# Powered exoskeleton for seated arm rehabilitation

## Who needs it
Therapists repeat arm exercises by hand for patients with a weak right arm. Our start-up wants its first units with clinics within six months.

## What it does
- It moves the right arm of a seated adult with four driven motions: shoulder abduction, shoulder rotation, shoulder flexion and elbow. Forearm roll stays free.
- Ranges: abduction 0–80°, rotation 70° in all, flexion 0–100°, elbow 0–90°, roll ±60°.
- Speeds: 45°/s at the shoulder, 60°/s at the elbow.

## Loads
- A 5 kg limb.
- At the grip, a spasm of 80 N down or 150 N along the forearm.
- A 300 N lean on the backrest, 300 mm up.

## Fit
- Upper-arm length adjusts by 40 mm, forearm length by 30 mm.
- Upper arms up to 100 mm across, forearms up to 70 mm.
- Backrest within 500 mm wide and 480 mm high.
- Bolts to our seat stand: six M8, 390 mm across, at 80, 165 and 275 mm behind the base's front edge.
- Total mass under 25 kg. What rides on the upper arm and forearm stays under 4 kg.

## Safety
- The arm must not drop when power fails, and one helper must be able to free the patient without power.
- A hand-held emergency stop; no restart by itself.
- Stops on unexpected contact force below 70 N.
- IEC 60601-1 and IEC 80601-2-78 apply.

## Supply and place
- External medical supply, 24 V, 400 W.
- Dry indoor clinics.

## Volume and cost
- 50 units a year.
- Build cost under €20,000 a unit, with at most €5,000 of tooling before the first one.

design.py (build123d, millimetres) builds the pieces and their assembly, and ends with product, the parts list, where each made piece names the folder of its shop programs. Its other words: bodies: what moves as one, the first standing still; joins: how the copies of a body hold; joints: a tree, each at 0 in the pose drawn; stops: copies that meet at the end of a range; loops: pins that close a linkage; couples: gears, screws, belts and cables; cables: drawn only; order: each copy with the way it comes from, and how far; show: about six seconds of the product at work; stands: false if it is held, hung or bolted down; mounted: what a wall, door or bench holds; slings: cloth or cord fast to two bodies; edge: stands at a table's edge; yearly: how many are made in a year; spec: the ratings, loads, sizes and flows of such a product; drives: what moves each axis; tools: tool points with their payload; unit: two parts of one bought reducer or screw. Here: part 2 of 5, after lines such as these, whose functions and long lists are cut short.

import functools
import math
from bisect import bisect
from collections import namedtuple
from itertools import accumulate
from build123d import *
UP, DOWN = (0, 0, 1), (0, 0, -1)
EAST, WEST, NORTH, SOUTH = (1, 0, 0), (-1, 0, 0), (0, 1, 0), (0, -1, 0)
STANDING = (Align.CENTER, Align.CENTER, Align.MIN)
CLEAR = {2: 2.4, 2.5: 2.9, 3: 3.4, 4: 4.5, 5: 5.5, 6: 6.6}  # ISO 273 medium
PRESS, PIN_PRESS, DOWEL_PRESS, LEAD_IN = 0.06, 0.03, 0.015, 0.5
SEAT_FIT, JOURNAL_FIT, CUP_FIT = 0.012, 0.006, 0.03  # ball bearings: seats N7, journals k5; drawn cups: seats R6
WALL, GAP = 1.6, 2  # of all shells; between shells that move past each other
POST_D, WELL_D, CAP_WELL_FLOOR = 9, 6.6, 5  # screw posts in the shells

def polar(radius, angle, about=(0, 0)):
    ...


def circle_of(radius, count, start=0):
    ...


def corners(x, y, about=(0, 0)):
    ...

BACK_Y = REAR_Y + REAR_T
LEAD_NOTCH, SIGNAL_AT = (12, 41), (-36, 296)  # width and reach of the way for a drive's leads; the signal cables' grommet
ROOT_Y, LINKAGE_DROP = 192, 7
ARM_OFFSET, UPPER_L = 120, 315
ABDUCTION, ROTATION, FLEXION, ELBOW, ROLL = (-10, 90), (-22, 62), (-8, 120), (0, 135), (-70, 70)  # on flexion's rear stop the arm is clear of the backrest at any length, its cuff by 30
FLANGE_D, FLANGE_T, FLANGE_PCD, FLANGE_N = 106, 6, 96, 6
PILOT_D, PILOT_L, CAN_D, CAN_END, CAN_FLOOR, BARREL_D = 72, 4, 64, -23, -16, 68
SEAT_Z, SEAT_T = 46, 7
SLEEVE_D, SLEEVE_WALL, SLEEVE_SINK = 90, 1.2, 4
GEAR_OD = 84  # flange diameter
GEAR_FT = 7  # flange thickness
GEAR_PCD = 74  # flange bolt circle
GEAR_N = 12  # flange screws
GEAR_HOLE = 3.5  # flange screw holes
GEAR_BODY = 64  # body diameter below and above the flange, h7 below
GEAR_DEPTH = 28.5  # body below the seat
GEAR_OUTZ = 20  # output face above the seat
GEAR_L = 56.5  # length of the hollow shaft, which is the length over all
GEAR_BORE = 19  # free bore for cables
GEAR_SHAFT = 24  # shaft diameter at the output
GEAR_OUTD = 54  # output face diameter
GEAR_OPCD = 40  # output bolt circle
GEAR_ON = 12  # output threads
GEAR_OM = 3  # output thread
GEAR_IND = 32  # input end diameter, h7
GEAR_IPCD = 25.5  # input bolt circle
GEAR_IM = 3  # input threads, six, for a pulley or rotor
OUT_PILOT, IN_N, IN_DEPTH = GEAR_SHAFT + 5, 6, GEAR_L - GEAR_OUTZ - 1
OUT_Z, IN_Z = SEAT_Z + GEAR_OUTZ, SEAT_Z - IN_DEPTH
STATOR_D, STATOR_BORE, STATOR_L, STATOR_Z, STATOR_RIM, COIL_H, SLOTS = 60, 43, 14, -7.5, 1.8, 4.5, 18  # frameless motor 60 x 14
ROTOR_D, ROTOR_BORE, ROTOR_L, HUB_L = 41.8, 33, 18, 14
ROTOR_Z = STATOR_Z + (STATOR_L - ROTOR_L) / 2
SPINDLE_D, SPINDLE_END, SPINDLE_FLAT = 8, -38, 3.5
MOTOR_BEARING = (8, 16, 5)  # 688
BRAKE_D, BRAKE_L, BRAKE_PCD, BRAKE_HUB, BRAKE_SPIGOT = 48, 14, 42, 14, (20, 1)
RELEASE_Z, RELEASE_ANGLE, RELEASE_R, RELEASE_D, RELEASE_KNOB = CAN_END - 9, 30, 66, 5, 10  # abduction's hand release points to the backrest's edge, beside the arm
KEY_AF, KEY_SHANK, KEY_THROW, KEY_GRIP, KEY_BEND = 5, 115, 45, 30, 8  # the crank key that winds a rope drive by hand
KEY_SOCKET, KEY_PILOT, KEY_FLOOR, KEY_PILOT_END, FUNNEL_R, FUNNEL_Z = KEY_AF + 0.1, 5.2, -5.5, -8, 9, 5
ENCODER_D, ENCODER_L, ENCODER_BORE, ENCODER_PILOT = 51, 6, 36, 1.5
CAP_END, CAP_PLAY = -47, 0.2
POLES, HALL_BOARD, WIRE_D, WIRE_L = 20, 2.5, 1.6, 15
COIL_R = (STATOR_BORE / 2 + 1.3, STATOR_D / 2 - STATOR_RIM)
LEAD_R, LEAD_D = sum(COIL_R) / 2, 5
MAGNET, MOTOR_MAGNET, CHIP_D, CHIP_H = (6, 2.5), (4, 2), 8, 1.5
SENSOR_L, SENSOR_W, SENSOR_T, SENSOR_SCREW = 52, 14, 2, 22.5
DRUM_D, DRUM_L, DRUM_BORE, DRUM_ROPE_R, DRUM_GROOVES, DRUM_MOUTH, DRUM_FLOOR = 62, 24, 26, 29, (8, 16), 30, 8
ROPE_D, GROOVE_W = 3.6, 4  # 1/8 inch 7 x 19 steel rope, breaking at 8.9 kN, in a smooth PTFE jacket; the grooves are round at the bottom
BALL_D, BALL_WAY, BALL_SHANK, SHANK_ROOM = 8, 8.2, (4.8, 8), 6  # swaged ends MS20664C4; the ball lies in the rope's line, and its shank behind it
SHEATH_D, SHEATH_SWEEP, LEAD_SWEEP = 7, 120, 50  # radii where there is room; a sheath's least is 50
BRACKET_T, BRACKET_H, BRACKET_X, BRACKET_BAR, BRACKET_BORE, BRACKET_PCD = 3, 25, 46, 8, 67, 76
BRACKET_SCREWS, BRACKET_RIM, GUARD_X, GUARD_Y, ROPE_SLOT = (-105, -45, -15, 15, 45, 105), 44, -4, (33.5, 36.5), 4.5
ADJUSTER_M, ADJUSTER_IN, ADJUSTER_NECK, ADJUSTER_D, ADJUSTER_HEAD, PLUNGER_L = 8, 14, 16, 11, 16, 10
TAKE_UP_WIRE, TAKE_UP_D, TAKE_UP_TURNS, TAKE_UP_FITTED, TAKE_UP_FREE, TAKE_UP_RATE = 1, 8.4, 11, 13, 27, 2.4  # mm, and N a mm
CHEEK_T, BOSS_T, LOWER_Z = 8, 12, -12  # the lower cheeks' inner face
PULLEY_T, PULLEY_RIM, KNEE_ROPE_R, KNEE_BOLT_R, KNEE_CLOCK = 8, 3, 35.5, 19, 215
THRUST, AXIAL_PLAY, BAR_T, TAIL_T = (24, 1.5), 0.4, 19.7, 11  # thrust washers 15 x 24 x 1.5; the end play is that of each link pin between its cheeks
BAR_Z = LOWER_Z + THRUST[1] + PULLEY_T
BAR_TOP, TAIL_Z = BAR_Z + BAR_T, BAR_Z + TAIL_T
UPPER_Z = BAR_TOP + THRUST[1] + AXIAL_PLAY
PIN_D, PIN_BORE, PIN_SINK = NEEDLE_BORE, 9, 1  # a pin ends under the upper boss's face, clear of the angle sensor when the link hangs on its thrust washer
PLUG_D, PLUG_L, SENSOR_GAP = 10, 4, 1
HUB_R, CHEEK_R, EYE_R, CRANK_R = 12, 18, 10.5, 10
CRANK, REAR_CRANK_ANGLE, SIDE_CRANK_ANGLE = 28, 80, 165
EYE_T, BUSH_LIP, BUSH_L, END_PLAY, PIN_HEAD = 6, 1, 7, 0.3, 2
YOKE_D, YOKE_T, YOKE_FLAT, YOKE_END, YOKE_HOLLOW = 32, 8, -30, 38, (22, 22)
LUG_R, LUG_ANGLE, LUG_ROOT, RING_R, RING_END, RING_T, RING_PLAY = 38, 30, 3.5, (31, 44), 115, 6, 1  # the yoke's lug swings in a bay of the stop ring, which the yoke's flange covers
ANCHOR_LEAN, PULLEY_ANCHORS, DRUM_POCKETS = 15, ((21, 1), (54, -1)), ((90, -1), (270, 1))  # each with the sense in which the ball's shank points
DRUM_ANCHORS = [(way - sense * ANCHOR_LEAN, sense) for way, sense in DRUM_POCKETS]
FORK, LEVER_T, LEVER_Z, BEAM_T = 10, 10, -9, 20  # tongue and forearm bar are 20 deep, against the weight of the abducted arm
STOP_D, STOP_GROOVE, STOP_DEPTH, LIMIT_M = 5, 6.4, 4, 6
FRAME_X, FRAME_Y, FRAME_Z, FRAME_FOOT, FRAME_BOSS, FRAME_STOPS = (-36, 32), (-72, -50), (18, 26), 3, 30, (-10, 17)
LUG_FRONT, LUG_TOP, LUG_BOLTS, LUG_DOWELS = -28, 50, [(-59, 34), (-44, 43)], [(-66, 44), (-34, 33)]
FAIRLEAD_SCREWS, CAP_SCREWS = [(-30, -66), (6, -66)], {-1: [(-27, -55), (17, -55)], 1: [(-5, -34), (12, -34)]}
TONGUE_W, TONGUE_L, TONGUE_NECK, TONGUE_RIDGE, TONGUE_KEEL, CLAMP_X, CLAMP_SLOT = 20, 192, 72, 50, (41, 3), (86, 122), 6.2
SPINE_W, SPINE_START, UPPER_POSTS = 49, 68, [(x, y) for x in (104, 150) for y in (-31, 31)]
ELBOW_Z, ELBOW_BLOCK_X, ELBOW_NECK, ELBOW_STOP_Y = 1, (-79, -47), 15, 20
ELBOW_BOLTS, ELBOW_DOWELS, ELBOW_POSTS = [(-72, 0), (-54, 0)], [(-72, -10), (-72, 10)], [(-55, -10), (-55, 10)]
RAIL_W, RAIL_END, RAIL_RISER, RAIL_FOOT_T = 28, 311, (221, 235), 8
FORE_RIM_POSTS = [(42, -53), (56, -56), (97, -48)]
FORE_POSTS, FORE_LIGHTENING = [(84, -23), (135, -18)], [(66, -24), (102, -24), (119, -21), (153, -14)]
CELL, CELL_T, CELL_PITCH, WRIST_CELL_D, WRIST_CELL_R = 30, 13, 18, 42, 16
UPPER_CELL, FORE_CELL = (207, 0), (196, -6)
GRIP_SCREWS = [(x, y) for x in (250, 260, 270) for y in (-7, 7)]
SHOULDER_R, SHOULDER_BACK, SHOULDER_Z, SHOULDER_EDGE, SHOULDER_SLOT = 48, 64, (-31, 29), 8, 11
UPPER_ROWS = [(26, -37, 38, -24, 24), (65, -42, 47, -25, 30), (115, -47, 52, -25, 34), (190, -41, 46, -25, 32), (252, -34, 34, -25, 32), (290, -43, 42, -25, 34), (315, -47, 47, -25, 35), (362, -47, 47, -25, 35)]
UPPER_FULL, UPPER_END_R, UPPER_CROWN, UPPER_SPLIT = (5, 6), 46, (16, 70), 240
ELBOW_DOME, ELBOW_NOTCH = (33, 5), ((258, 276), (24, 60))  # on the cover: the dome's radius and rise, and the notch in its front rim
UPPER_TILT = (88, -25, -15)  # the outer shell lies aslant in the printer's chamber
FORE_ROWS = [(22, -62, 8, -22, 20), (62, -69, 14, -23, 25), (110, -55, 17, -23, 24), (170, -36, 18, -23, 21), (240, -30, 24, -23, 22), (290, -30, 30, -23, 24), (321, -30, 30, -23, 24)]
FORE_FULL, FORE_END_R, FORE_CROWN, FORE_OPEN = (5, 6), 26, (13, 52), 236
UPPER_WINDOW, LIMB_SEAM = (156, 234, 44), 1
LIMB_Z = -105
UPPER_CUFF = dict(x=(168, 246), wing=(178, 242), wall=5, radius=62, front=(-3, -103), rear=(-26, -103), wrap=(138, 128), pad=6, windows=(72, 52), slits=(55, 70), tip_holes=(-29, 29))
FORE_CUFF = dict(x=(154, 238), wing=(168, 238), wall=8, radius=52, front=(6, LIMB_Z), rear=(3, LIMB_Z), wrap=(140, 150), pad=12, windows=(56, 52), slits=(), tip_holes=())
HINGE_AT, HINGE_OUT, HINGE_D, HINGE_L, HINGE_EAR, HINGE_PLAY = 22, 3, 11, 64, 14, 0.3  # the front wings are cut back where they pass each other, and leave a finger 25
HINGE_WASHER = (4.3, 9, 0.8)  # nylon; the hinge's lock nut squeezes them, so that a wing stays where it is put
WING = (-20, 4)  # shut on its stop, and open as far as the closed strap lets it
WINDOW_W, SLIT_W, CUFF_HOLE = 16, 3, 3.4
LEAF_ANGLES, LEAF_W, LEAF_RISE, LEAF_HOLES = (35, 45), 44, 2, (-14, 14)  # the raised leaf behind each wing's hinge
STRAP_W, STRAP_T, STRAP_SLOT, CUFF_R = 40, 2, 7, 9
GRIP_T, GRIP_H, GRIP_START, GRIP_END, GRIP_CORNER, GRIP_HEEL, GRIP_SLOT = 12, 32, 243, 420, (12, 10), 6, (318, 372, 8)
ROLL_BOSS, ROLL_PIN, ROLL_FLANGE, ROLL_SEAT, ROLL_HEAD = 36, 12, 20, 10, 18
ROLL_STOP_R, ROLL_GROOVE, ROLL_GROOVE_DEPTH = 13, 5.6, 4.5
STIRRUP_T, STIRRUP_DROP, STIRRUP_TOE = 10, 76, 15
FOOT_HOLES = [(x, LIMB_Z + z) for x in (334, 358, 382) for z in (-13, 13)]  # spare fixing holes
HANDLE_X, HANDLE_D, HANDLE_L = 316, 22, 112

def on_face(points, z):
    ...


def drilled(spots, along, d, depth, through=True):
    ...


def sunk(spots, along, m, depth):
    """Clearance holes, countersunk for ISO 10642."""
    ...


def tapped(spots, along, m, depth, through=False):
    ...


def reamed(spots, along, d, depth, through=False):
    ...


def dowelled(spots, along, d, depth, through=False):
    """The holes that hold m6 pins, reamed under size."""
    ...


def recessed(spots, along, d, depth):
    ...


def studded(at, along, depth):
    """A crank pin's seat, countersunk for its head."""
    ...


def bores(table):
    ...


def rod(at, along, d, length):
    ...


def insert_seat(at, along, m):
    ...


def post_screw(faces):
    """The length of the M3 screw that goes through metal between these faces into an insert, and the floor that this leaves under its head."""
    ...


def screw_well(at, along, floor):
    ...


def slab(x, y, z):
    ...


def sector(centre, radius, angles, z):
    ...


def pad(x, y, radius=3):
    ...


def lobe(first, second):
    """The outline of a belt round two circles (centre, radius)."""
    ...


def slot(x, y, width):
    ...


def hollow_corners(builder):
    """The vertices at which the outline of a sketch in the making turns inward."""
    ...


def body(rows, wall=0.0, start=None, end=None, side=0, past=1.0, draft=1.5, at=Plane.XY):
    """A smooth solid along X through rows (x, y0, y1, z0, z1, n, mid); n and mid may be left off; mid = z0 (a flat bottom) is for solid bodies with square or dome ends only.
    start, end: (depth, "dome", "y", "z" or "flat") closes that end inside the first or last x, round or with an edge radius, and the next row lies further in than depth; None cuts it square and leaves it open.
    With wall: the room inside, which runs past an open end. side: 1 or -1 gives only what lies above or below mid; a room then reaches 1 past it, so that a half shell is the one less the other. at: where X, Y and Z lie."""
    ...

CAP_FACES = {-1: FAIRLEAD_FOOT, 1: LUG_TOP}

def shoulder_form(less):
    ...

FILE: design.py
def shoulder_cap(side):
    with BuildPart() as cap:
        add(shoulder_form(0))
        add(shoulder_form(WALL), mode=Mode.SUBTRACT)
        split(bisect_by=Plane.XY, keep=Keep.TOP if side > 0 else Keep.BOTTOM)
        add(sector((0, 0), 90, (-72, 192), (-SHOULDER_SLOT, SHOULDER_SLOT)), mode=Mode.SUBTRACT)  # the arm and its sheaths swing in here
        add(slab((FRAME_X[0] - 1, FRAME_X[1] + 1), (-99, -SHOULDER_R + 6), (-FORK - CHEEK_T - 2, LUG_TOP + 2)), mode=Mode.SUBTRACT)  # the sheaths enter here
        for at in on_face(CAP_SCREWS[side], CAP_FACES[side]):
            add(rod(at, (0, 0, side), POST_D + 1, 30) & shoulder_form(WALL / 2))
            add(screw_well(at, (0, 0, side), CAP_WELL_FLOOR), mode=Mode.SUBTRACT)
    return cap.part


def make_shoulder_cap_inner():
    return shoulder_cap(-1)


def make_shoulder_cap_outer():
    return shoulder_cap(1)


# Arm shells: full sides, and a crowned outer panel that meets them in a crease
def limb_form(rows, full, end_r, crown, less):
    rise, half = crown
    sides = body([(x, y0, y1, z0, z1 + rise, full, 0) for x, y0, y1, z0, z1 in rows], less, end=(end_r, "z"), draft=3)
    stations = [(rows[0][0] - 9, *rows[0][1:]), *rows[1:-1], (rows[-1][0] + 9, *rows[-1][1:4], rows[-1][4] - rise / 2)]
    panel = body([(x, (y0 + y1) / 2 - half, (y0 + y1) / 2 + half, -99, z1 - less, (1.7, 8), z1 - less - 2.4 * rise) for x, y0, y1, z0, z1 in stations], draft=0)
    return sides & panel


@functools.cache
def upper_form(less):
    hollow = [rod((0, 0, -50), UP, 2 * (SHOULDER_R + 2 * GAP + less), 100), rod((31, -34, -50), UP, 2 * (24 + less), 100)]
    return limb_form(UPPER_ROWS, UPPER_FULL, UPPER_END_R, UPPER_CROWN, less) - hollow


@functools.cache
def fore_form(less):
    hollow = [rod((0, 0, -50), UP, 2 * (UPPER_END_R + 2 * GAP + less), 100), rod((36, 16, -50), UP, 2 * (30 + less), 100)]
    return limb_form(FORE_ROWS, FORE_FULL, FORE_END_R, FORE_CROWN, less) - hollow


def limb_shell(form, side, posts, cuts, skirts=()):
    """The outer (side 1) or inner half. posts: (x, y, inner face of the metal, its outer face); skirts: where the outer half reaches past the seam."""
    with BuildPart() as shell:
        add(form(0))
        add(form(WALL), mode=Mode.SUBTRACT)
        add(slab((-99, 499), (-99, 99), (LIMB_SEAM, 99)) + list(skirts), mode=Mode.INTERSECT if side > 0 else Mode.SUBTRACT)
        for x, y, *faces in posts:
            at = (x, y, faces[side > 0])
            add(rod(at, (0, 0, side), POST_D + (side < 0), 80) & form(WALL / 2))
            add(insert_seat(at, UP, 3) if side > 0 else screw_well(at, DOWN, post_screw(faces)[1]), mode=Mode.SUBTRACT)
        add(cuts, mode=Mode.SUBTRACT)
    return shell.part


SPINE_Z = (LEVER_Z - CHEEK_T, LEVER_Z)
FORE_BAR_Z = (LEVER_Z + ELBOW_Z, LEVER_Z + ELBOW_Z + LEVER_T)
FORE_BAR_TOP, RAIL_FOOT_Z = FORE_BAR_Z[0] + BEAM_T, (FORE_BAR_Z[0] - CELL_T - RAIL_FOOT_T, FORE_BAR_Z[0] - CELL_T)
UPPER_SHELL_POSTS = [(x, y, *SPINE_Z) for x, y in UPPER_POSTS] + [(UPPER_L + x, y, SPINE_Z[0], ELBOW_Z + FORK + CHEEK_T) for x, y in ELBOW_POSTS]
FORE_SHELL_POSTS = [(x, y, FORE_BAR_Z[0], FORE_BAR_TOP) for x, y in FORE_POSTS] + [(x, y, LIMB_SEAM, LIMB_SEAM) for x, y in FORE_RIM_POSTS]


@functools.cache
def upper_shell(side):
    cuts = [
        slab((0, SPINE_START), (-60, 28), (-SHOULDER_SLOT, SHOULDER_SLOT + 1)),  # for the tongue and the sheaths
        sector((UPPER_L, 0), 76, (-62, 152), (ELBOW_Z - FORK - 0.5, ELBOW_Z + FORK + 4)),  # the forearm and its lead swing in here
        slab(UPPER_WINDOW[:2], (-UPPER_WINDOW[2] / 2, UPPER_WINDOW[2] / 2 + 8), (-60, SPINE_Z[0] + 2)),  # for the cuff
        *[rod((x, 0, SPINE_Z[0]), DOWN, 12, 30) for x in CLAMP_X],  # for the key that sets the length
    ]
    return limb_shell(upper_form, side, UPPER_SHELL_POSTS, cuts)


def upper_inner(keep):
    with BuildPart() as shell:
        add(upper_shell(-1))
        split(bisect_by=Plane.YZ.offset(UPPER_SPLIT), keep=keep)
    return shell.part


def make_upper_shell_outer():
    with BuildPart() as shell:
        add(upper_shell(1), rotation=UPPER_TILT)
    return shell.part


def make_upper_shell_inner():
    return upper_inner(Keep.BOTTOM)


def make_elbow_cover():
    (radius, rise), floor = ELBOW_DOME, UPPER_ROWS[-1][3] + WALL / 2
    ball = (radius**2 + rise**2) / (2 * rise)
    with BuildPart() as cover:
        add(upper_inner(Keep.TOP))
        for less, mode in ((0, Mode.ADD), (WALL, Mode.SUBTRACT)):
            add(Solid.make_sphere(ball - less, Plane((UPPER_L, 0, floor - rise + ball), z_dir=DOWN), 40, 90) & rod((UPPER_L, 0, floor + 2 * less), DOWN, 4 * radius, 30), mode=mode)
        extrude(pad(*ELBOW_NOTCH), 2 * floor, dir=UP, mode=Mode.SUBTRACT)
    return cover.part


def fore_shell(side):
    """The inner half ends at the wrist sensor; from there on the outer half is a channel."""
    cuts = [
        slab((0, 72), (-42, 1), (FORE_BAR_Z[0] - 1.5, FORE_BAR_TOP + 4)),  # for the forearm bar and its lead
        Solid.extrude(rail_foot(2.5).moved(Pos(0, 0, FORE_BAR_Z[0] - 2)), (0, 0, -50)),  # for the hand rail, which touches nothing but its sensor
        slab((FORE_OPEN, 400), (-GRIP_H / 2 - 3, 60), (-60, FORE_BAR_Z[0] + 1.5)),  # the grip frame slides in here
        slab((RAIL_END - 9, 400), (-GRIP_H / 2 - 1, GRIP_H / 2 + 1), (-60, LIMB_SEAM)),
    ]
    return limb_shell(fore_form, side, FORE_SHELL_POSTS, cuts, [slab((FORE_CELL[0], 400), (-99, 99), (-60, LIMB_SEAM))])


def make_forearm_shell_outer():
    return fore_shell(1)


def make_forearm_shell_inner():
    return fore_shell(-1)


# Cuffs: sketched in the y-z plane, two wings from a flat root
def wing_point(cuff, wing, radius, angle):
    (y, z), side = cuff[wing], 1 if wing == "front" else -1
    return y + side * radius * math.sin(math.radians(angle)), z + radius * math.cos(math.radians(angle))


def cradle(cuff, inner, outer, ends):
    """The band between two radii, over the flat root to these angles of the front and the rear wing."""
    edges = [Edge.make_line(wing_point(cuff, "front", r, 0), wing_point(cuff, "rear", r, 0)) for r in (inner, outer)]
    for wing, end in zip(("front", "rear"), ends):
        edges += [Edge.make_three_point_arc(*[wing_point(cuff, wing, r, t) for t in (0, end / 2, end)]) for r in (inner, outer)]
        edges.append(Edge.make_line(*[wing_point(cuff, wing, r, end) for r in (inner, outer)]))
    return Plane.YZ.offset(cuff["x"][0]) * Face(Wire.combine(edges)[0])


def wing_band(cuff, wing, inner, outer, first, last):
    arcs = [Edge.make_three_point_arc(*[wing_point(cuff, wing, r, t) for t in (first, (first + last) / 2, last)]) for r in (inner, outer)]
    return Face(Wire([arcs[0], Edge.make_line(arcs[0] @ 1, arcs[1] @ 1), arcs[1], Edge.make_line(arcs[1] @ 0, arcs[0] @ 0)]))


def wing_slot(cuff, wing, angle, along, across, radii):
    x = sum(cuff["x"]) / 2
    a, b = [Vector(x, *wing_point(cuff, wing, r, angle)) for r in radii]
    return slab((-along / 2, along / 2), (-across / 2, across / 2), (0, (b - a).length)).moved(Plane(a, x_dir=EAST, z_dir=b - a).location)


def strap_angles(cuff):
    return [(wing, wrap - math.degrees(26 / cuff["radius"])) for wing, wrap in zip(("front", "rear"), cuff["wrap"])]


def cuff_screws(cuff, cell):
    return on_face(corners(CELL_PITCH / 2, CELL_PITCH / 2, cell), cuff["front"][1] + cuff["radius"])


def hinge_of(cuff):
    """Where the front wing's hinge pin begins."""
    return (sum(cuff["wing"]) - HINGE_L) / 2, *wing_point(cuff, "front", cuff["radius"] + cuff["wall"] + HINGE_OUT, HINGE_AT)


def knuckle(cuff, toward):
    """An eye round the hinge pin, on a web that runs out into the band: toward the root (-1) or the tip (1)."""
    x, *centre = hinge_of(cuff)
    foot = wing_point(cuff, "front", cuff["radius"] + cuff["wall"] - 2, HINGE_AT + toward * 11)
    return Plane.YZ.offset(x) * lobe((centre, HINGE_D / 2), (foot, 1.5))


def wing_openings(cuff, wing):
    inner, outer = cuff["radius"], cuff["radius"] + cuff["wall"]
    strap = wing_slot(cuff, wing, dict(strap_angles(cuff))[wing], STRAP_W + 2, STRAP_SLOT, (inner - 2, outer + 2))
    vents = [(cuff[kind][wing == "rear"], width) for kind, width in (("windows", WINDOW_W), ("slits", SLIT_W)) if cuff[kind]]
    return [strap, *[wing_slot(cuff, wing, angle, STRAP_W, width, (inner - 3, outer + 2)) for angle, width in vents]]


def wing_holes(cuff, wing, angle, offsets):
    a, b = [Vector(sum(cuff["x"]) / 2, *wing_point(cuff, wing, cuff["radius"] + out, angle)) for out in (-1, cuff["wall"] + LEAF_RISE + 1)]
    return [rod(a + (x, 0, 0), b - a, CUFF_HOLE, (b - a).length) for x in offsets]


def tip_corners(shell, cuff):
    return shell.edges().filter_by(GeomType.LINE).filter_by(lambda e: abs(e.length - cuff["wall"]) < 0.01).sort_by(Axis.Z)[:2]


def cuff_shell(cuff, cell, face):
    """The root and the rear wing."""
    inner, (x, y, z) = cuff["radius"], hinge_of(cuff)
    root, (start, end) = cuff["front"][1] + inner, cuff["x"]
    with BuildPart() as shell:
        extrude(cradle(cuff, inner, inner + cuff["wall"], (HINGE_AT, cuff["wrap"][1])), end - start, dir=EAST)
        fillet(tip_corners(shell, cuff), CUFF_R)
        add(rod((start, y, z), EAST, HINGE_D + 2 * HINGE_PLAY, end - start), mode=Mode.SUBTRACT)
        extrude(Pos(HINGE_EAR + HINGE_WASHER[2]) * knuckle(cuff, -1), HINGE_L - 2 * (HINGE_EAR + HINGE_WASHER[2]), dir=EAST)
        add(slab((cell[0] - CELL / 2, cell[0] + CELL / 2), (cell[1] - CELL / 2, cell[1] + CELL / 2), (root, face)))
        add([*wing_openings(cuff, "rear"), *wing_holes(cuff, *strap_angles(cuff)[1], cuff["tip_holes"]), rod((x, y, z), EAST, CLEAR[4], HINGE_L)], mode=Mode.SUBTRACT)
        for at in cuff_screws(cuff, cell):
            add([rod((*at[:2], face), DOWN, CLEAR[4], 40), rod((*at[:2], face - 5), DOWN, 8.4, 40)], mode=Mode.SUBTRACT)
    return shell.part


def cuff_wing(cuff):
    """The front wing: the strap draws it in on the limb, and with the strap undone it swings wide open."""
    inner, (x, y, z), (start, end) = cuff["radius"], hinge_of(cuff), cuff["wing"]
    with BuildPart() as wing:
        extrude(Plane.YZ.offset(start) * wing_band(cuff, "front", inner, inner + cuff["wall"], HINGE_AT, cuff["wrap"][0]), end - start, dir=EAST)
        fillet(tip_corners(wing, cuff), CUFF_R)
        add(rod((start, y, z), EAST, HINGE_D + 2 * HINGE_PLAY, end - start), mode=Mode.SUBTRACT)
        for along in (0, HINGE_L - HINGE_EAR):
            extrude(Pos(along) * knuckle(cuff, 1), HINGE_EAR, dir=EAST)
        swing = sector((y, z), 20, (180, 270 - HINGE_AT - WING[0]), (start, end)).moved(Plane.YZ.location)
        add(swing - rod((start, y, z), EAST, HINGE_D + HINGE_PLAY, end - start), mode=Mode.SUBTRACT)  # shuts on the root here
        leaf = wing_band(cuff, "front", inner + 1, inner + cuff["wall"] + LEAF_RISE, *LEAF_ANGLES)
        extrude(Plane.YZ.offset(sum(cuff["x"]) / 2) * leaf, LEAF_W / 2, both=True)
        add([*wing_openings(cuff, "front"), *wing_holes(cuff, "front", sum(LEAF_ANGLES) / 2, LEAF_HOLES), rod((x, y, z), EAST, CLEAR[4], HINGE_L)], mode=Mode.SUBTRACT)
    return wing.part


def make_upper_cuff():
    return cuff_shell(UPPER_CUFF, UPPER_CELL, SPINE_Z[0] - CELL_T)


def make_forearm_cuff():
    return cuff_shell(FORE_CUFF, FORE_CELL, RAIL_FOOT_Z[0])


def make_upper_wing():
    return cuff_wing(UPPER_CUFF)


def make_forearm_wing():
    return cuff_wing(FORE_CUFF)


def pad_ends(cuff):
    """The angles at which the pads end: the root's at the hinge and before the rear strap slot, the wing's after the hinge and before the front slot."""
    front, rear = [wrap - math.degrees(34 / cuff["radius"]) for wrap in cuff["wrap"]]
    return (HINGE_AT - 1, rear), (HINGE_AT + 14, front)


def cuff_pad(cuff):
    with BuildPart() as pad:
        extrude(cradle(cuff, cuff["radius"] - cuff["pad"], cuff["radius"], pad_ends(cuff)[0]), cuff["x"][1] - cuff["x"][0], dir=EAST)
    return pad.part


def wing_pad(cuff):
    start, end = cuff["wing"]
    with BuildPart() as pad:
        extrude(Plane.YZ.offset(start) * wing_band(cuff, "front", cuff["radius"] - cuff["pad"], cuff["radius"], *pad_ends(cuff)[1]), end - start, dir=EAST)
    return pad.part


def make_upper_pad():
    return cuff_pad(UPPER_CUFF)


def make_forearm_pad():
    return cuff_pad(FORE_CUFF)


def make_upper_wing_pad():
    return wing_pad(UPPER_CUFF)


def make_forearm_wing_pad():
    return wing_pad(FORE_CUFF)


def cuff_strap(cuff):
    """It spans the mouth, and each end goes through a slot and round the wing's last bar."""
    inner, outer = cuff["radius"], cuff["radius"] + cuff["wall"]
    start = Plane.YZ.offset((sum(cuff["x"]) - STRAP_W) / 2)
    with BuildPart() as strap:
        with BuildSketch(start):
            for (wing, slot), wrap in zip(strap_angles(cuff), cuff["wrap"]):
                for grow, mode in ((STRAP_T, Mode.ADD), (0, Mode.SUBTRACT)):
                    first, last = slot + math.degrees((STRAP_SLOT / 2 - 0.6 - grow) / inner), wrap + math.degrees(grow / inner)
                    add(wing_band(cuff, wing, inner - grow, outer + grow, first, last), mode=mode)
            spans = [[wing_point(cuff, "front", r, cuff["wrap"][0] + 0.5), (0, 0), wing_point(cuff, "rear", r, cuff["wrap"][1] + 0.5)] for r in (outer - STRAP_T, outer)]
            for span, r in zip(spans, (outer - STRAP_T, outer)):
                span[1] = ((cuff["front"][0] + cuff["rear"][0]) / 2, cuff["front"][1] - r)
            arcs = [Edge.make_three_point_arc(*span) for span in spans]
            add(Face(Wire([arcs[0], Edge.make_line(arcs[0] @ 1, arcs[1] @ 1), arcs[1], Edge.make_line(arcs[1] @ 0, arcs[0] @ 0)])))
        extrude(amount=STRAP_W, dir=EAST)
    return strap.part


def make_upper_strap():
    return cuff_strap(UPPER_CUFF)


def make_forearm_strap():
    return cuff_strap(FORE_CUFF)


# Grip frame and handle
GRIP_Z = FORE_BAR_Z[0] - GRIP_T
ROLL_X = GRIP_END - GRIP_T
STIRRUP_X = ROLL_X - BUSH_LIP
GRIP_FRAME_HOLES = (
    sunk(on_face(GRIP_SCREWS, GRIP_Z), UP, 4, GRIP_T)
    + reamed([(GRIP_END, 0, LIMB_Z)], WEST, ROLL_PIN + 2 * BUSH_LIP, GRIP_T, True)
    + dowelled([(GRIP_END, 0, LIMB_Z + ROLL_STOP_R)], WEST, STOP_D, GRIP_T, True)  # for the roll's stop pin
    + drilled([(GRIP_END, y, z) for y, z in corners(8, 12, (0, LIMB_Z + 36))], WEST, CLEAR[3], 6, False)  # spare fixing holes
)


def grip_side():
    top, low = FORE_BAR_Z[0], LIMB_Z - ROLL_BOSS / 2 - 1
    with BuildSketch() as side:
        Polygon((GRIP_START, top), (GRIP_START, GRIP_Z), (ROLL_X, GRIP_Z), (ROLL_X, low), (GRIP_END, low), (GRIP_END, top), align=None)
        for at, radius in zip(((ROLL_X, GRIP_Z, 0), (GRIP_END, top, 0)), GRIP_CORNER):
            fillet(side.vertices().sort_by_distance(at)[0], radius)
    return Plane.XZ * side.sketch


def grip_front():
    with BuildSketch() as front:
        with Locations((0, LIMB_Z)):
            Rectangle(GRIP_H, -LIMB_Z, align=(Align.CENTER, Align.MIN))
            Circle(ROLL_BOSS / 2)
        fillet(hollow_corners(front), 8)
    return Plane.YZ * front.sketch


def grip_plan():
    return pad((GRIP_START, GRIP_END), (-GRIP_H / 2, GRIP_H / 2), GRIP_HEEL)


def grip_slot():
    return pad(GRIP_SLOT[:2], (-GRIP_SLOT[2] / 2, GRIP_SLOT[2] / 2), 3.2)


def make_grip_frame():
    with BuildPart() as frame:
        extrude(grip_side(), ROLL_BOSS, both=True)
        extrude(grip_front(), GRIP_END, dir=EAST, mode=Mode.INTERSECT)
        fillet(frame.edges().filter_by(Axis.Z).group_by(Axis.X)[0], GRIP_HEEL)
        extrude(grip_slot(), -GRIP_Z, dir=DOWN, mode=Mode.SUBTRACT)
        add(bores(GRIP_FRAME_HOLES), mode=Mode.SUBTRACT)
    return frame.part

STIRRUP_FLOOR = STIRRUP_T - STIRRUP_DROP
STIRRUP_HOLES = reamed([(STIRRUP_X, 0, LIMB_Z)], WEST, ROLL_SEAT, STIRRUP_T, True) + sunk([(HANDLE_X, -STIRRUP_DROP, LIMB_Z)], NORTH, 6, STIRRUP_T)
STIRRUP_HOLES += drilled([(x, -STIRRUP_DROP, z) for x, z in FOOT_HOLES], NORTH, CLEAR[2.5], STIRRUP_T)


def stirrup_side():
    back, toe, top = STIRRUP_X - STIRRUP_T, HANDLE_X - STIRRUP_TOE, ROLL_BOSS / 2 + 1
    with BuildSketch() as side:
        Polygon((STIRRUP_X, top), (back, top), (back, STIRRUP_FLOOR), (toe, STIRRUP_FLOOR), (toe, -STIRRUP_DROP), (STIRRUP_X, -STIRRUP_DROP), align=None)
        fillet(side.vertices().group_by(Axis.X)[0], 2)
        fillet([side.vertices().sort_by_distance(at)[0] for at in ((back, STIRRUP_FLOOR, 0), (STIRRUP_X, -STIRRUP_DROP, 0))], 6.5)
    return side.sketch


def stirrup_front():
    return Plane.YZ * lobe(((0, LIMB_Z), ROLL_BOSS / 2), ((-STIRRUP_DROP, LIMB_Z), ROLL_BOSS / 2))


def roll_groove():
    sweep = ROLL[1] - math.degrees((ROLL_GROOVE - STOP_D) / 2 / ROLL_STOP_R)
    with BuildSketch(Plane.YZ.offset(STIRRUP_X)) as groove:
        SlotArc(Edge.make_three_point_arc(*[polar(ROLL_STOP_R, 90 + t, (0, LIMB_Z)) for t in (-sweep, 0, sweep)]), ROLL_GROOVE)
    return groove.sketch


def make_stirrup():
    with BuildPart() as stirrup:
        extrude(Plane.XY.offset(LIMB_Z) * stirrup_side(), ROLL_BOSS / 2, both=True)
        extrude(stirrup_front(), GRIP_END, dir=EAST, mode=Mode.INTERSECT)
        extrude(roll_groove(), ROLL_GROOVE_DEPTH, dir=WEST, mode=Mode.SUBTRACT)  # limits the roll
        add(bores(STIRRUP_HOLES), mode=Mode.SUBTRACT)
    return stirrup.part


HANDLE_PROFILE = [(0, 0), (HANDLE_D / 2 - LEAD_IN, 0), (HANDLE_D / 2, LEAD_IN), (HANDLE_D / 2, HANDLE_L - 1.5), (HANDLE_D / 2 - 1.5, HANDLE_L), (0, HANDLE_L)]
HANDLE_HOLES = tapped([(0, 0, 0)], UP, 6, 12) + drilled([(0, 0, HANDLE_L)], DOWN, 14, 88, False)


def make_handle():
    with BuildPart() as handle:
        with BuildSketch(Plane.XZ):
            Polygon(*HANDLE_PROFILE, align=None)
        revolve(axis=Axis.Z)
        add(bores(HANDLE_HOLES), mode=Mode.SUBTRACT)
    return handle.part


# Drive unit
def tube_profile(bore, outside, z0, z1, edge=LEAD_IN):
    return [(bore / 2, z0), (outside / 2 - edge, z0), (outside / 2, z0 + edge), (outside / 2, z1 - edge), (outside / 2 - edge, z1), (bore / 2, z1)]


def turned(profile, holes=()):
    """A profile of (radius, z) revolved about z, less its holes."""
    with BuildPart() as piece:
        with BuildSketch(Plane.XZ):
            Polygon(*profile, align=None)
        revolve(axis=Axis.Z)
        if holes:
            add(bores(holes), mode=Mode.SUBTRACT)
    return piece.part


STATOR_SEAT, GEAR_FLOOR = STATOR_D + 0.06, SEAT_Z - GEAR_DEPTH - 1.5
BEARING_SEAT, BEARING_FLOOR = MOTOR_BEARING[1] + 0.01, CAN_FLOOR - MOTOR_BEARING[2] - 0.5  # H6: this bearing floats, the reducer locates the shaft
SPIGOT_R, SPIGOT_END = BRAKE_SPIGOT[0] / 2 - 0.01, CAN_END - BRAKE_SPIGOT[1]  # centres the brake, and on it the encoder, within 0.1 of the magnet
HOUSING_OUTSIDE = [
    (SPIGOT_R - 0.3, SPIGOT_END), (SPIGOT_R, SPIGOT_END + 0.3), (SPIGOT_R, CAN_END), (CAN_D / 2 - LEAD_IN, CAN_END), (CAN_D / 2, CAN_END + LEAD_IN), (CAN_D / 2, -PILOT_L),
    (PILOT_D / 2 - LEAD_IN, -PILOT_L), (PILOT_D / 2, LEAD_IN - PILOT_L), (PILOT_D / 2, 0), (FLANGE_D / 2 - LEAD_IN, 0), (FLANGE_D / 2, LEAD_IN),
    (FLANGE_D / 2, FLANGE_T), (BARREL_D / 2, FLANGE_T), (BARREL_D / 2, SEAT_Z - SEAT_T), (GEAR_OD / 2, SEAT_Z - SEAT_T), (GEAR_OD / 2, SEAT_Z - LEAD_IN), (GEAR_OD / 2 - LEAD_IN, SEAT_Z),
]
HOUSING_INSIDE = [
    (GEAR_BODY / 2 + LEAD_IN, SEAT_Z), (GEAR_BODY / 2, SEAT_Z - LEAD_IN), (GEAR_BODY / 2, GEAR_FLOOR), (STATOR_SEAT / 2 + LEAD_IN, GEAR_FLOOR), (STATOR_SEAT / 2, GEAR_FLOOR - LEAD_IN),
    (STATOR_SEAT / 2, STATOR_Z), (STATOR_D / 2 - 1, STATOR_Z), (STATOR_D / 2 - 1, CAN_FLOOR), (MOTOR_BEARING[1] / 2 + 0.3, CAN_FLOOR), (BEARING_SEAT / 2, CAN_FLOOR - 0.3),
    (BEARING_SEAT / 2, BEARING_FLOOR), (MOTOR_BEARING[1] / 2 - 1, BEARING_FLOOR), (MOTOR_BEARING[1] / 2 - 1, SPIGOT_END),
]
GEAR_SCREWS, BRAKE_SCREWS = circle_of(GEAR_PCD / 2, GEAR_N), circle_of(BRAKE_PCD / 2, 3, 90)
CAN_SCREW_Z, CAP_R = (CAN_END + CAN_FLOOR) / 2, CAN_D / 2 + CAP_PLAY + WALL
HOUSING_HOLES = (
    tapped(on_face(GEAR_SCREWS, SEAT_Z), DOWN, 3, SEAT_T, True)
    + tapped(on_face(circle_of(FLANGE_PCD / 2, FLANGE_N, 30), 0), UP, 4, FLANGE_T, True)
    + tapped(on_face(BRAKE_SCREWS, CAN_END), UP, 3, CAN_FLOOR - CAN_END, True)
    + [b for side in (-1, 1) for b in tapped([(side * CAN_D / 2, 0, CAN_SCREW_Z)], (-side, 0, 0), 3, 6)]
    + drilled([(*polar(LEAD_R, k * 360 / SLOTS - 90), CAN_END) for k in (-1, 0, 1)], UP, LEAD_D, CAN_FLOOR - CAN_END)
)


def make_drive_housing():
    return turned(HOUSING_OUTSIDE + HOUSING_INSIDE, HOUSING_HOLES)


SLEEVE_TOP, SLEEVE_FOOT = OUT_Z - 1, FLANGE_T + 0.3
SLEEVE_PROFILE = [
    (SLEEVE_D / 2, SLEEVE_FOOT), (SLEEVE_D / 2, SLEEVE_TOP - 1), (SLEEVE_D / 2 - 1, SLEEVE_TOP), (GEAR_BODY / 2 + 0.2, SLEEVE_TOP), (GEAR_BODY / 2 + 0.2, SEAT_Z + GEAR_FT),
    (GEAR_OD / 2 + 0.2, SEAT_Z + GEAR_FT), (GEAR_OD / 2 + 0.2, SEAT_Z + GEAR_FT - 3), (SLEEVE_D / 2 - SLEEVE_WALL, SEAT_Z + GEAR_FT - 4), (SLEEVE_D / 2 - SLEEVE_WALL, SLEEVE_FOOT),
]
BRACKET_SPOTS = [polar(BRACKET_PCD / 2, t) for t in BRACKET_SCREWS]
SLEEVE_HOLES = (
    drilled(on_face(GEAR_SCREWS, SLEEVE_TOP), DOWN, CLEAR[3], SLEEVE_TOP - SEAT_Z - GEAR_FT)
    + recessed(on_face(GEAR_SCREWS, SLEEVE_TOP), DOWN, 6.2, SLEEVE_SINK)
    + tapped(on_face(BRACKET_SPOTS, SLEEVE_TOP), DOWN, 4, 8.2)
)


def make_drive_sleeve():
    return turned(SLEEVE_PROFILE, SLEEVE_HOLES)


ROTOR_TOP, SPINDLE_R = ROTOR_Z + ROTOR_L, (SPINDLE_D + JOURNAL_FIT) / 2
HUB_Z = ROTOR_TOP - HUB_L
ROTOR_SHAFT_PROFILE = [
    (0, SPINDLE_END + MOTOR_MAGNET[1]), (MOTOR_MAGNET[0] / 2 + 0.05, SPINDLE_END + MOTOR_MAGNET[1]), (MOTOR_MAGNET[0] / 2 + 0.05, SPINDLE_END), (SPINDLE_D / 2 - LEAD_IN, SPINDLE_END),
    (SPINDLE_R, SPINDLE_END + LEAD_IN), (SPINDLE_R, CAN_FLOOR), (SPINDLE_D / 2 + 1.2, CAN_FLOOR), (SPINDLE_D / 2 + 1.2, HUB_Z), (ROTOR_BORE / 2 - LEAD_IN, HUB_Z),
    (ROTOR_BORE / 2 - 0.02, HUB_Z + LEAD_IN), (ROTOR_BORE / 2 - 0.02, ROTOR_TOP), (GEAR_IND / 2 + 2, ROTOR_TOP), (GEAR_IND / 2 + 2, IN_Z + 3), (GEAR_IND / 2 + 0.3, IN_Z + 3), (GEAR_IND / 2 + 0.01, IN_Z + 2.7),
    (GEAR_IND / 2 + 0.01, IN_Z), (FUNNEL_R, IN_Z), (FUNNEL_R, FUNNEL_Z), (KEY_PILOT / 2, FUNNEL_Z - 0.6 * (FUNNEL_R - KEY_PILOT / 2)), (KEY_PILOT / 2, KEY_PILOT_END), (0, KEY_PILOT_END - 0.3 * KEY_PILOT),
]
IN_SCREWS = circle_of(GEAR_IPCD / 2, IN_N)
ROTOR_SHAFT_HOLES = drilled(on_face(IN_SCREWS, HUB_Z), UP, CLEAR[3], IN_Z - HUB_Z)


def make_rotor_shaft():
    """The crank key reaches its socket through the drum and the hollow reducer. 20 N on the key slip the brake, which holds the limb again when the key is let go."""
    with BuildPart() as shaft:
        add(turned(ROTOR_SHAFT_PROFILE, ROTOR_SHAFT_HOLES))
        add(slab((SPINDLE_FLAT, SPINDLE_D), (-SPINDLE_D, SPINDLE_D), (SPINDLE_END, CAN_END)), mode=Mode.SUBTRACT)  # drives the brake
        with BuildSketch(Plane.XY.offset(KEY_FLOOR)):
            RegularPolygon(KEY_SOCKET / 2, 6, major_radius=False)
        extrude(amount=FUNNEL_Z - KEY_FLOOR, mode=Mode.SUBTRACT)
    return shaft.part


SENSOR_SCREWS = [(-SENSOR_SCREW, 0), (SENSOR_SCREW, 0)]


def make_drive_cap():
    inside = CAP_R - WALL
    with BuildPart() as cap:
        add(turned([(0, CAP_END), (CAP_R - 1, CAP_END), (CAP_R, CAP_END + 1), (CAP_R, -PILOT_L), (inside + LEAD_IN, -PILOT_L), (inside, -PILOT_L - LEAD_IN), (inside, CAP_END + WALL), (0, CAP_END + WALL)]))
        add(rod((-CAN_D, 0, CAN_SCREW_Z), EAST, CLEAR[3], 2 * CAN_D), mode=Mode.SUBTRACT)
        add(rod((0, 0, RELEASE_Z), (*polar(1, RELEASE_ANGLE), 0), RELEASE_D + 4, CAN_D), mode=Mode.SUBTRACT)
        add(slab((-LEAD_NOTCH[0] / 2, LEAD_NOTCH[0] / 2), (-CAN_D, -LEAD_R), (CAP_END + WALL + 1, 0)), mode=Mode.SUBTRACT)  # way out for the leads
    return cap.part


OUT_SCREWS = circle_of(GEAR_OPCD / 2, GEAR_ON)
OUTPUT_HOLES = tapped(on_face(OUT_SCREWS, GEAR_OUTZ), DOWN, GEAR_OM, 1.5 * GEAR_OM, True)
INPUT_HOLES = tapped(on_face(IN_SCREWS, -IN_DEPTH), UP, GEAR_IM, 1.5 * GEAR_IM, True)


def make_gear_housing():
    up = (Align.CENTER, Align.CENTER, Align.MIN)
    with BuildPart() as case:
        with Locations((0, 0, -GEAR_DEPTH)):
            Cylinder(GEAR_BODY / 2, GEAR_DEPTH + GEAR_OUTZ - 1, align=up)
        chamfer(case.edges().filter_by(GeomType.CIRCLE), 0.8)
        Cylinder(GEAR_OD / 2, GEAR_FT, align=up)
        with Locations((0, 0, GEAR_FT)):
            with PolarLocations(GEAR_PCD / 2, GEAR_N):
                Hole(GEAR_HOLE / 2, GEAR_FT)
        with BuildSketch(Plane.XY.offset(0.2 * GEAR_DEPTH - GEAR_DEPTH)):  # joint of the input cover
            Circle(GEAR_BODY / 2 + 1)
            Circle(GEAR_BODY / 2 - 0.4, mode=Mode.SUBTRACT)
        extrude(amount=0.5, mode=Mode.SUBTRACT)
        with Locations((0, 0, -GEAR_DEPTH)):
            with PolarLocations(0.43 * GEAR_BODY, 6, start_angle=30):  # sunk screws of the cover
                Cylinder(0.035 * GEAR_BODY, 4, mode=Mode.SUBTRACT)
        with Locations((0, 0, 2)):  # the output turns in here, on its rollers
            Cylinder(GEAR_OUTD / 2 + 0.45, GEAR_OUTZ, align=up, mode=Mode.SUBTRACT)
        Hole(GEAR_SHAFT / 2 + 0.45)
    return case.part


def make_gear_output():
    with BuildPart() as disc:
        with Locations((0, 0, 2.3)):
            Cylinder(GEAR_OUTD / 2, GEAR_OUTZ - 2.3, align=(Align.CENTER, Align.CENTER, Align.MIN))
        chamfer(disc.edges().filter_by(GeomType.CIRCLE), 0.5)
        with Locations((0, 0, GEAR_OUTZ)):
            with PolarLocations(GEAR_OPCD / 2, GEAR_ON):
                Hole(GEAR_OM / 2, 1.5 * GEAR_OM)
            Cylinder(GEAR_SHAFT / 2 + 2.5, 2, mode=Mode.SUBTRACT)  # seat of the shaft's seal
        Hole(GEAR_SHAFT / 2 + 0.45)
    return disc.part


def make_gear_input_shaft():
    low, up = GEAR_OUTZ + 1 - GEAR_L, (Align.CENTER, Align.CENTER, Align.MIN)
    with BuildPart() as shaft:
        with Locations((0, 0, low)):
            Cylinder(GEAR_SHAFT / 2, GEAR_L, align=up)
            Cylinder(GEAR_IND / 2, -GEAR_DEPTH - 0.4 - low, align=up)
        with Locations((0, 0, low)):
            with PolarLocations(GEAR_IPCD / 2, 6):
                Cylinder(GEAR_IM / 2, 9, mode=Mode.SUBTRACT)
        Hole(GEAR_BORE / 2)
        chamfer(shaft.faces().sort_by(Axis.Z)[-1].edges(), 0.5)
    return shaft.part


def make_motor_stator():
    """The motor's pieces stand on the stack's lower face, with the leads upward."""
    with BuildPart() as stack:
        Cylinder(STATOR_D / 2, STATOR_L, align=STANDING)
        Hole(STATOR_BORE / 2)
        with PolarLocations(STATOR_BORE / 2, SLOTS):
            Box(2.4, 1.2, STATOR_L, align=STANDING, mode=Mode.SUBTRACT)  # slot mouths
    return stack.part


def make_motor_windings():
    inner, outer = COIL_R
    with BuildPart() as windings:
        with Locations((0, 0, -COIL_H), (0, 0, STATOR_L)):
            Cylinder(outer, COIL_H, align=STANDING)
        Hole(inner)
        ends = windings.edges().filter_by(GeomType.CIRCLE).group_by(Axis.Z)
        chamfer(ends[0] + ends[-1], 0.3 * COIL_H)
        with Locations((0, 0, -COIL_H), (0, 0, STATOR_L + COIL_H)):
            with PolarLocations(LEAD_R, SLOTS):
                Box(outer - inner + 2, 0.9, 1.5 * COIL_H, mode=Mode.SUBTRACT)  # between the coils
    return windings.part


def make_motor_rotor():
    with BuildPart() as rotor:
        with Locations((0, 0, STATOR_L / 2)):
            Cylinder(ROTOR_D / 2, ROTOR_L)
            Cylinder(ROTOR_BORE / 2, ROTOR_L, mode=Mode.SUBTRACT)
            with PolarLocations(ROTOR_D / 2, POLES):
                Box(0.55 * (ROTOR_D - ROTOR_BORE), 0.5, ROTOR_L, mode=Mode.SUBTRACT)  # between the magnets
    return rotor.part


def make_motor_leads():
    top = STATOR_L + COIL_H
    with BuildPart() as leads:
        with Locations((0, 0, top)):  # the Hall sensors' board
            Cylinder(LEAD_R + 2, 1.2, align=STANDING)
            Hole(STATOR_BORE / 2 + 0.4)
            Box(STATOR_D, STATOR_D, 9, align=(Align.MAX, Align.CENTER, Align.CENTER), mode=Mode.SUBTRACT)
        for k in (-1, 0, 1):
            add(rod((*polar(LEAD_R, 180 + (k + 0.5) * 360 / SLOTS), top), UP, WIRE_D, WIRE_L))
            with Locations(Rot(0, 0, k * 240 / POLES) * Pos(STATOR_BORE / 2 + 0.65, 0, STATOR_L + 0.2)):
                Box(1, 2.8, COIL_H + 0.8, align=STANDING)
        with Locations((LEAD_R, 0, top)):
            with GridLocations(0, 1.4, 1, 5):
                Box(1.2, 1.2, HALL_BOARD, align=STANDING)
    return leads.part


BRAKE_END = CAN_END - BRAKE_L
RELEASE_AT = (*polar(BRAKE_D / 2, RELEASE_ANGLE), RELEASE_Z)
RELEASE_HOLES = tapped([RELEASE_AT], (*polar(-1, RELEASE_ANGLE), 0), 4, 7)


def make_brake_body():
    bore, recess = BRAKE_HUB / 2 + 0.5, BRAKE_SPIGOT[0] / 2
    room = [(recess, CAN_END), (recess, SPIGOT_END - 0.2), (bore, SPIGOT_END - 0.2), (bore, CAN_END - 2), (18, CAN_END - 2), (18, CAN_END - 4.4), (bore, CAN_END - 4.4), (bore, BRAKE_END)]
    return turned(room + [(BRAKE_D / 2, BRAKE_END), (BRAKE_D / 2, CAN_END)], drilled(on_face(BRAKE_SCREWS, CAN_END), DOWN, CLEAR[3], BRAKE_L) + RELEASE_HOLES)


def make_brake_disc():
    with BuildPart() as disc:
        add(rod((0, 0, SPIGOT_END - 0.5), DOWN, BRAKE_HUB, 8))
        add(rod((0, 0, CAN_END - 2.2), DOWN, 35, 2))
        add(rod((0, 0, 0), DOWN, SPINDLE_D + 0.05, 50) & slab((-9, SPINDLE_FLAT), (-9, 9), (-50, 0)), mode=Mode.SUBTRACT)
    return disc.part


def make_brake_lever():
    """Pushed aside, it lifts the brake without power; let go, it springs back. z = 0 is its shoulder."""
    end = RELEASE_R - BRAKE_D / 2
    with BuildPart() as lever:
        add(turned([(0, -5), (2, -5), (2, 0), (RELEASE_D / 2, 0), (RELEASE_D / 2, end - RELEASE_KNOB / 2), (0, end - RELEASE_KNOB / 2)]))
        with Locations((0, 0, end - RELEASE_KNOB / 2)):
            Sphere(RELEASE_KNOB / 2)
    return lever.part


def make_crank_key():
    with BuildPart() as key:
        with BuildLine(Plane.XZ):
            FilletPolyline((0, 0), (0, KEY_SHANK), (KEY_THROW, KEY_SHANK), (KEY_THROW, KEY_SHANK + KEY_GRIP), radius=KEY_BEND)
        with BuildSketch():
            RegularPolygon(KEY_AF / 2, 6, major_radius=False)
        sweep()
    return key.part


def make_angle_sensor():
    with BuildPart() as sensor:
        with BuildSketch():
            SlotOverall(SENSOR_L, SENSOR_W)
        extrude(amount=SENSOR_T)
        add(rod((0, 0, 0), DOWN, CHIP_D, CHIP_H))
        with Locations(*SENSOR_SCREWS):
            Hole(CLEAR[3] / 2)
    return sensor.part


def make_motor_encoder():
    """Its pilot fits over the brake, and the brake's screws hold it."""
    mouth, back, pilot = BRAKE_END + ENCODER_PILOT, BRAKE_END - ENCODER_L, BRAKE_D / 2 + 0.02
    inside = [(pilot, mouth), (pilot, BRAKE_END), (ENCODER_BORE / 2, BRAKE_END), (ENCODER_BORE / 2, back + SENSOR_T), (CHIP_D / 2, back + SENSOR_T), (CHIP_D / 2, back + SENSOR_T + CHIP_H), (0, back + SENSOR_T + CHIP_H)]
    return turned([(0, back), (ENCODER_D / 2, back), (ENCODER_D / 2, mouth), *inside], drilled(on_face(BRAKE_SCREWS, BRAKE_END), DOWN, CLEAR[3], ENCODER_L))


def rope_groove(rope_r, z):
    """What a full-radius tool takes out of a wheel's rim."""
    centre = rope_r + (GROOVE_W - ROPE_D) / 2
    return Solid.revolve(Plane.XZ * slot((centre, centre + 2 * PULLEY_RIM), z, GROOVE_W), 360, Axis.Z)


PILOT = [(DRUM_BORE / 2, -0.8), (OUT_PILOT / 2 - 0.02, -0.8), (OUT_PILOT / 2 - 0.02, 0)]
DRUM_PROFILE = PILOT + [(DRUM_D / 2, 0), (DRUM_D / 2, DRUM_L - LEAD_IN), (DRUM_D / 2 - LEAD_IN, DRUM_L), (DRUM_MOUTH / 2, DRUM_L), (DRUM_MOUTH / 2, DRUM_FLOOR), (DRUM_BORE / 2, DRUM_FLOOR)]
DRUM_SCREWS = [at for k, at in enumerate(OUT_SCREWS) if k * 360 / GEAR_ON not in dict(DRUM_POCKETS)]
DRUM_HOLES = drilled(on_face(DRUM_SCREWS, DRUM_L), DOWN, CLEAR[3], DRUM_L) + recessed(on_face(DRUM_SCREWS, DRUM_L), DOWN, 6.2, DRUM_L - DRUM_FLOOR)


def drum_pockets():
    """Outline and floor of the pocket for each rope's ball and shank. It lies off the middle, so that the pull draws the ball in."""
    seats = [(*polar(DRUM_ROPE_R, angle), z) for (angle, _), z in zip(DRUM_ANCHORS, DRUM_GROOVES)]
    return [(Plane.XZ * slot((x, x + SHANK_ROOM), z, BALL_WAY), y - math.copysign(BALL_WAY / 2, y)) for x, y, z in seats]


def make_drum():
    with BuildPart() as drum:
        add(turned(DRUM_PROFILE, DRUM_HOLES))
        add([rope_groove(DRUM_ROPE_R, z) for z in DRUM_GROOVES], mode=Mode.SUBTRACT)
        for outline, floor in drum_pockets():
            extrude(Pos(0, floor) * outline, BALL_WAY, dir=(0, floor, 0), mode=Mode.SUBTRACT)
    return drum.part


ADJUSTER_SPOTS = [(BRACKET_X + BRACKET_BAR, side * DRUM_ROPE_R, z + 1) for side, z in zip((-1, 1), DRUM_GROOVES)]
BRACKET_HOLES = drilled(on_face(BRACKET_SPOTS, BRACKET_T), DOWN, CLEAR[4], BRACKET_T) + tapped(ADJUSTER_SPOTS, WEST, ADJUSTER_M, BRACKET_BAR + 4, True)


def bracket_foot():
    end = BRACKET_X + BRACKET_BAR
    with BuildSketch() as foot:
        Circle(BRACKET_RIM)
        Polygon((0, -GUARD_Y[1]), (end, -GUARD_Y[1]), (end, GUARD_Y[1]), (0, GUARD_Y[1]), align=None)
        fillet(foot.vertices().filter_by_position(Axis.X, 1, BRACKET_RIM - 1), 7)
        Circle(BRACKET_BORE / 2, mode=Mode.SUBTRACT)
        with Locations((-17, 0)):
            Rectangle(99, 99, align=(Align.MAX, Align.CENTER), mode=Mode.SUBTRACT)
        fillet(foot.vertices().group_by(Axis.X)[-1] + foot.vertices().group_by(Axis.X)[0], 2)
    return foot.sketch


def bracket_fence():
    """The bar for the adjusters, and two guards that stand nearer to the drum's rim than the rope is thick."""
    end = BRACKET_X + BRACKET_BAR
    with BuildSketch() as fence:
        with Locations((end, 0)):
            RectangleRounded(end - GUARD_X, 2 * GUARD_Y[1], 2, align=(Align.MAX, Align.CENTER))
        with Locations((BRACKET_X, 0)):
            RectangleRounded(2 * end, 2 * GUARD_Y[0], 5.5, align=(Align.MAX, Align.CENTER), mode=Mode.SUBTRACT)
    return fence.sketch


def rope_slots():
    """Outline and floor of each way by which a finished rope drops into its adjuster's thread."""
    return [(slot((BRACKET_X - 3, x + 3), y, ROPE_SLOT), z + ADJUSTER_M / 4) for x, y, z in ADJUSTER_SPOTS]


def make_sheath_bracket():
    with BuildPart() as bracket:
        extrude(bracket_foot(), BRACKET_T, dir=UP)
        extrude(bracket_fence(), BRACKET_H, dir=UP)
        add(bores(BRACKET_HOLES), mode=Mode.SUBTRACT)
        for outline, floor in rope_slots():
            extrude(Plane.XY.offset(floor) * outline, BRACKET_H, dir=UP, mode=Mode.SUBTRACT)
    return bracket.part


ADJUSTER_OUT = ADJUSTER_NECK + ADJUSTER_HEAD
SPRING_Z, ROPE_WAY_R, NOSE_R = ADJUSTER_OUT - TAKE_UP_FITTED, ROPE_D / 2 + 0.2, 2.7


def make_barrel_adjuster():
    """z = 0 is the bracket's face. It is set until the plunger just seats; the spring then takes up 10 of what the other rope stretches."""
    thread, head, chamber, guide = ADJUSTER_M / 2, ADJUSTER_D / 2, TAKE_UP_D / 2 + 0.3, ADJUSTER_NECK - PLUNGER_L
    outside = [(ROPE_WAY_R, -ADJUSTER_IN), (thread, -ADJUSTER_IN), (thread, ADJUSTER_NECK), (head, ADJUSTER_NECK), (head, ADJUSTER_OUT)]
    return turned(outside + [(chamber, ADJUSTER_OUT), (chamber, SPRING_Z), (NOSE_R + 0.05, SPRING_Z), (NOSE_R + 0.05, guide), (ROPE_WAY_R, guide)])


def make_adjuster_plunger():
    tip, top, cup = ADJUSTER_NECK - PLUNGER_L + 1, ADJUSTER_OUT + PLUNGER_L, SHEATH_D / 2 + 0.1
    return turned([(ROPE_WAY_R, tip), (NOSE_R, tip), (NOSE_R, ADJUSTER_OUT), (ADJUSTER_D / 2, ADJUSTER_OUT), (ADJUSTER_D / 2, top), (cup, top), (cup, ADJUSTER_OUT + 2), (ROPE_WAY_R, ADJUSTER_OUT + 2)])


def make_adjuster_spring():
    rise = TAKE_UP_FITTED - TAKE_UP_WIRE
    with BuildPart() as spring:
        with BuildLine():
            coil = Helix(rise / TAKE_UP_TURNS, rise, (TAKE_UP_D - TAKE_UP_WIRE) / 2, center=(0, 0, SPRING_Z + TAKE_UP_WIRE / 2))
        with BuildSketch(Plane(coil @ 0, z_dir=coil % 0)):
            Circle(TAKE_UP_WIRE / 2)
        sweep(is_frenet=True)
    return spring.part


def make_rope_ball():
    with BuildPart() as ball:
        Sphere(BALL_D / 2)
        Cylinder(BALL_SHANK[0] / 2, BALL_SHANK[1], align=STANDING)
    return ball.part


def stop_ring_outline():
    """Closed all round; the yoke's lug meets the ends of its bay."""
    with BuildSketch() as ring:
        Circle(RING_R[1])
        Circle(RING_R[0], mode=Mode.SUBTRACT)
        with BuildSketch(mode=Mode.SUBTRACT):
            Polygon((0, 0), *[polar(3 * RING_R[1], t) for t in (RING_END, 180, -RING_END)], align=None)
            Circle(LUG_R + RING_PLAY, mode=Mode.INTERSECT)
        fillet(ring.vertices().filter_by_position(Axis.X, -RING_R[0], 0), 0.5)
    return ring.sketch


STOP_RING_HOLES = sunk(on_face(BRACKET_SPOTS, RING_T), DOWN, 4, RING_T)


def make_stop_ring():
    return plate(stop_ring_outline(), (0, RING_T), STOP_RING_HOLES)


# Shoulder linkage
YOKE_L = ROOT_Y - BACK_Y - OUT_Z  # from the reducer's output to the first pin
YOKE_PROFILE = [(0, 2), (DRUM_BORE / 2, 2), *PILOT, (LUG_R, 0), (LUG_R, YOKE_T), (YOKE_D / 2, YOKE_T), (YOKE_D / 2, YOKE_L + YOKE_END - 1), (YOKE_D / 2 - 1, YOKE_L + YOKE_END), (0, YOKE_L + YOKE_END)]
YOKE_BOTTOM, YOKE_TAIL, YOKE_TOP = [z - LINKAGE_DROP for z in (BAR_Z, TAIL_Z, BAR_TOP)]
REAR_CRANK_AT = polar(CRANK, REAR_CRANK_ANGLE)
YOKE_HOLES = (
    drilled(on_face(DRUM_SCREWS, 0), UP, CLEAR[3], YOKE_T)
    + reamed([(0, YOKE_TOP, YOKE_L)], SOUTH, PIN_D, BAR_T, True)
    + studded((-REAR_CRANK_AT[0], YOKE_BOTTOM, YOKE_L + REAR_CRANK_AT[1]), NORTH, TAIL_T)
)


def yoke_flange():
    first = RING_END - ABDUCTION[0]
    with BuildSketch() as flange:
        Circle(LUG_R)
        Polygon((0, 0), *[polar(2 * LUG_R, t) for t in (first, first + LUG_ANGLE)], align=None, mode=Mode.INTERSECT)
        Circle(GEAR_OUTD / 2)
        fillet(hollow_corners(flange), LUG_ROOT)
    return flange.sketch


def yoke_ridge():
    """What stays at full height when the tail is stepped down for the rod."""
    return Plane.XZ * lobe(((0, YOKE_L), HUB_R), ((0, YOKE_L + YOKE_FLAT), YOKE_D / 2 + 4))


def make_yoke():
    """Drawn along the drive's axis, y up."""
    across, flats = (-YOKE_D, YOKE_D), (YOKE_L + YOKE_FLAT, YOKE_L + YOKE_END)
    with BuildPart() as yoke:
        add(turned(YOKE_PROFILE, drilled([(0, 0, 0)], UP, *YOKE_HOLLOW, False)))
        with BuildSketch():
            Circle(RING_R[1])
            add(yoke_flange(), mode=Mode.SUBTRACT)
        extrude(amount=RING_T, mode=Mode.SUBTRACT)  # what is left of the flange keeps fingers from the stop
        add([slab(across, (YOKE_TOP, YOKE_D), flats), slab(across, (-YOKE_D, YOKE_BOTTOM), flats)], mode=Mode.SUBTRACT)
        add(slab(across, (YOKE_TAIL, YOKE_D), flats) - Solid.extrude(yoke_ridge(), (0, YOKE_D, 0)), mode=Mode.SUBTRACT)
        add(bores(YOKE_HOLES), mode=Mode.SUBTRACT)
    return yoke.part


def magnet_end(top):
    """The end of a shaft: a recess for the sensor's chip, and a pocket for the magnet."""
    recess, pocket = top - CHIP_H, top - CHIP_H - MAGNET[1]
    return [(CHIP_D / 2 + 1, top), (CHIP_D / 2 + 1, recess), (MAGNET[0] / 2 + 0.05, recess), (MAGNET[0] / 2 + 0.05, pocket), (0, pocket)]


def axle_profile(bearing, body, collar, bore, low, seat, high):
    """Journals below low and above high, a press seat up to seat, and a collar from there on."""
    journal, width, grip = (bearing[0] + JOURNAL_FIT) / 2, bearing[2], (body + PRESS) / 2
    return [
        (0, seat - 3), (bore / 2, seat - 3), (bore / 2, low - width), (journal - LEAD_IN, low - width), (journal, low - width + LEAD_IN), (journal, low), (grip - LEAD_IN, low), (grip, low + LEAD_IN),
        (grip, seat), (collar / 2, seat), (collar / 2, high), (journal, high), (journal, high + width - LEAD_IN), (journal - LEAD_IN, high + width), *magnet_end(high + width),
    ]


def link_pin_profile():
    """Journals h5 on which the needles run, a press seat between them, and a recess for the magnet's plug."""
    low, high, journal, grip = LOWER_Z - BOSS_T, UPPER_Z + BOSS_T - PIN_SINK, PIN_D / 2 - 0.002, (PIN_D + PIN_PRESS) / 2
    outside = [(journal - LEAD_IN, low), (journal, low + LEAD_IN), (journal, BAR_Z), (grip, BAR_Z + 1), (grip, BAR_TOP - 1), (journal, BAR_TOP), (journal, high - LEAD_IN), (journal - LEAD_IN, high)]
    return [(PIN_BORE / 2, low), *outside, (PLUG_D / 2, high), (PLUG_D / 2, MAGNET_PLUG_Z), (PIN_BORE / 2, MAGNET_PLUG_Z)]


MAGNET_PLUG_Z = UPPER_Z + BOSS_T - AXIAL_PLAY - CHIP_H - SENSOR_GAP - PLUG_L  # the sensor has its gap when the link hangs on its thrust washer
LINK_PIN_PROFILE = link_pin_profile()
MAGNET_PLUG_PROFILE = [(0, 0), (PLUG_D / 2 - 0.02, 0), (PLUG_D / 2 - 0.02, PLUG_L), (MAGNET[0] / 2 + 0.05, PLUG_L), (MAGNET[0] / 2 + 0.05, PLUG_L - MAGNET[1]), (0, PLUG_L - MAGNET[1])]
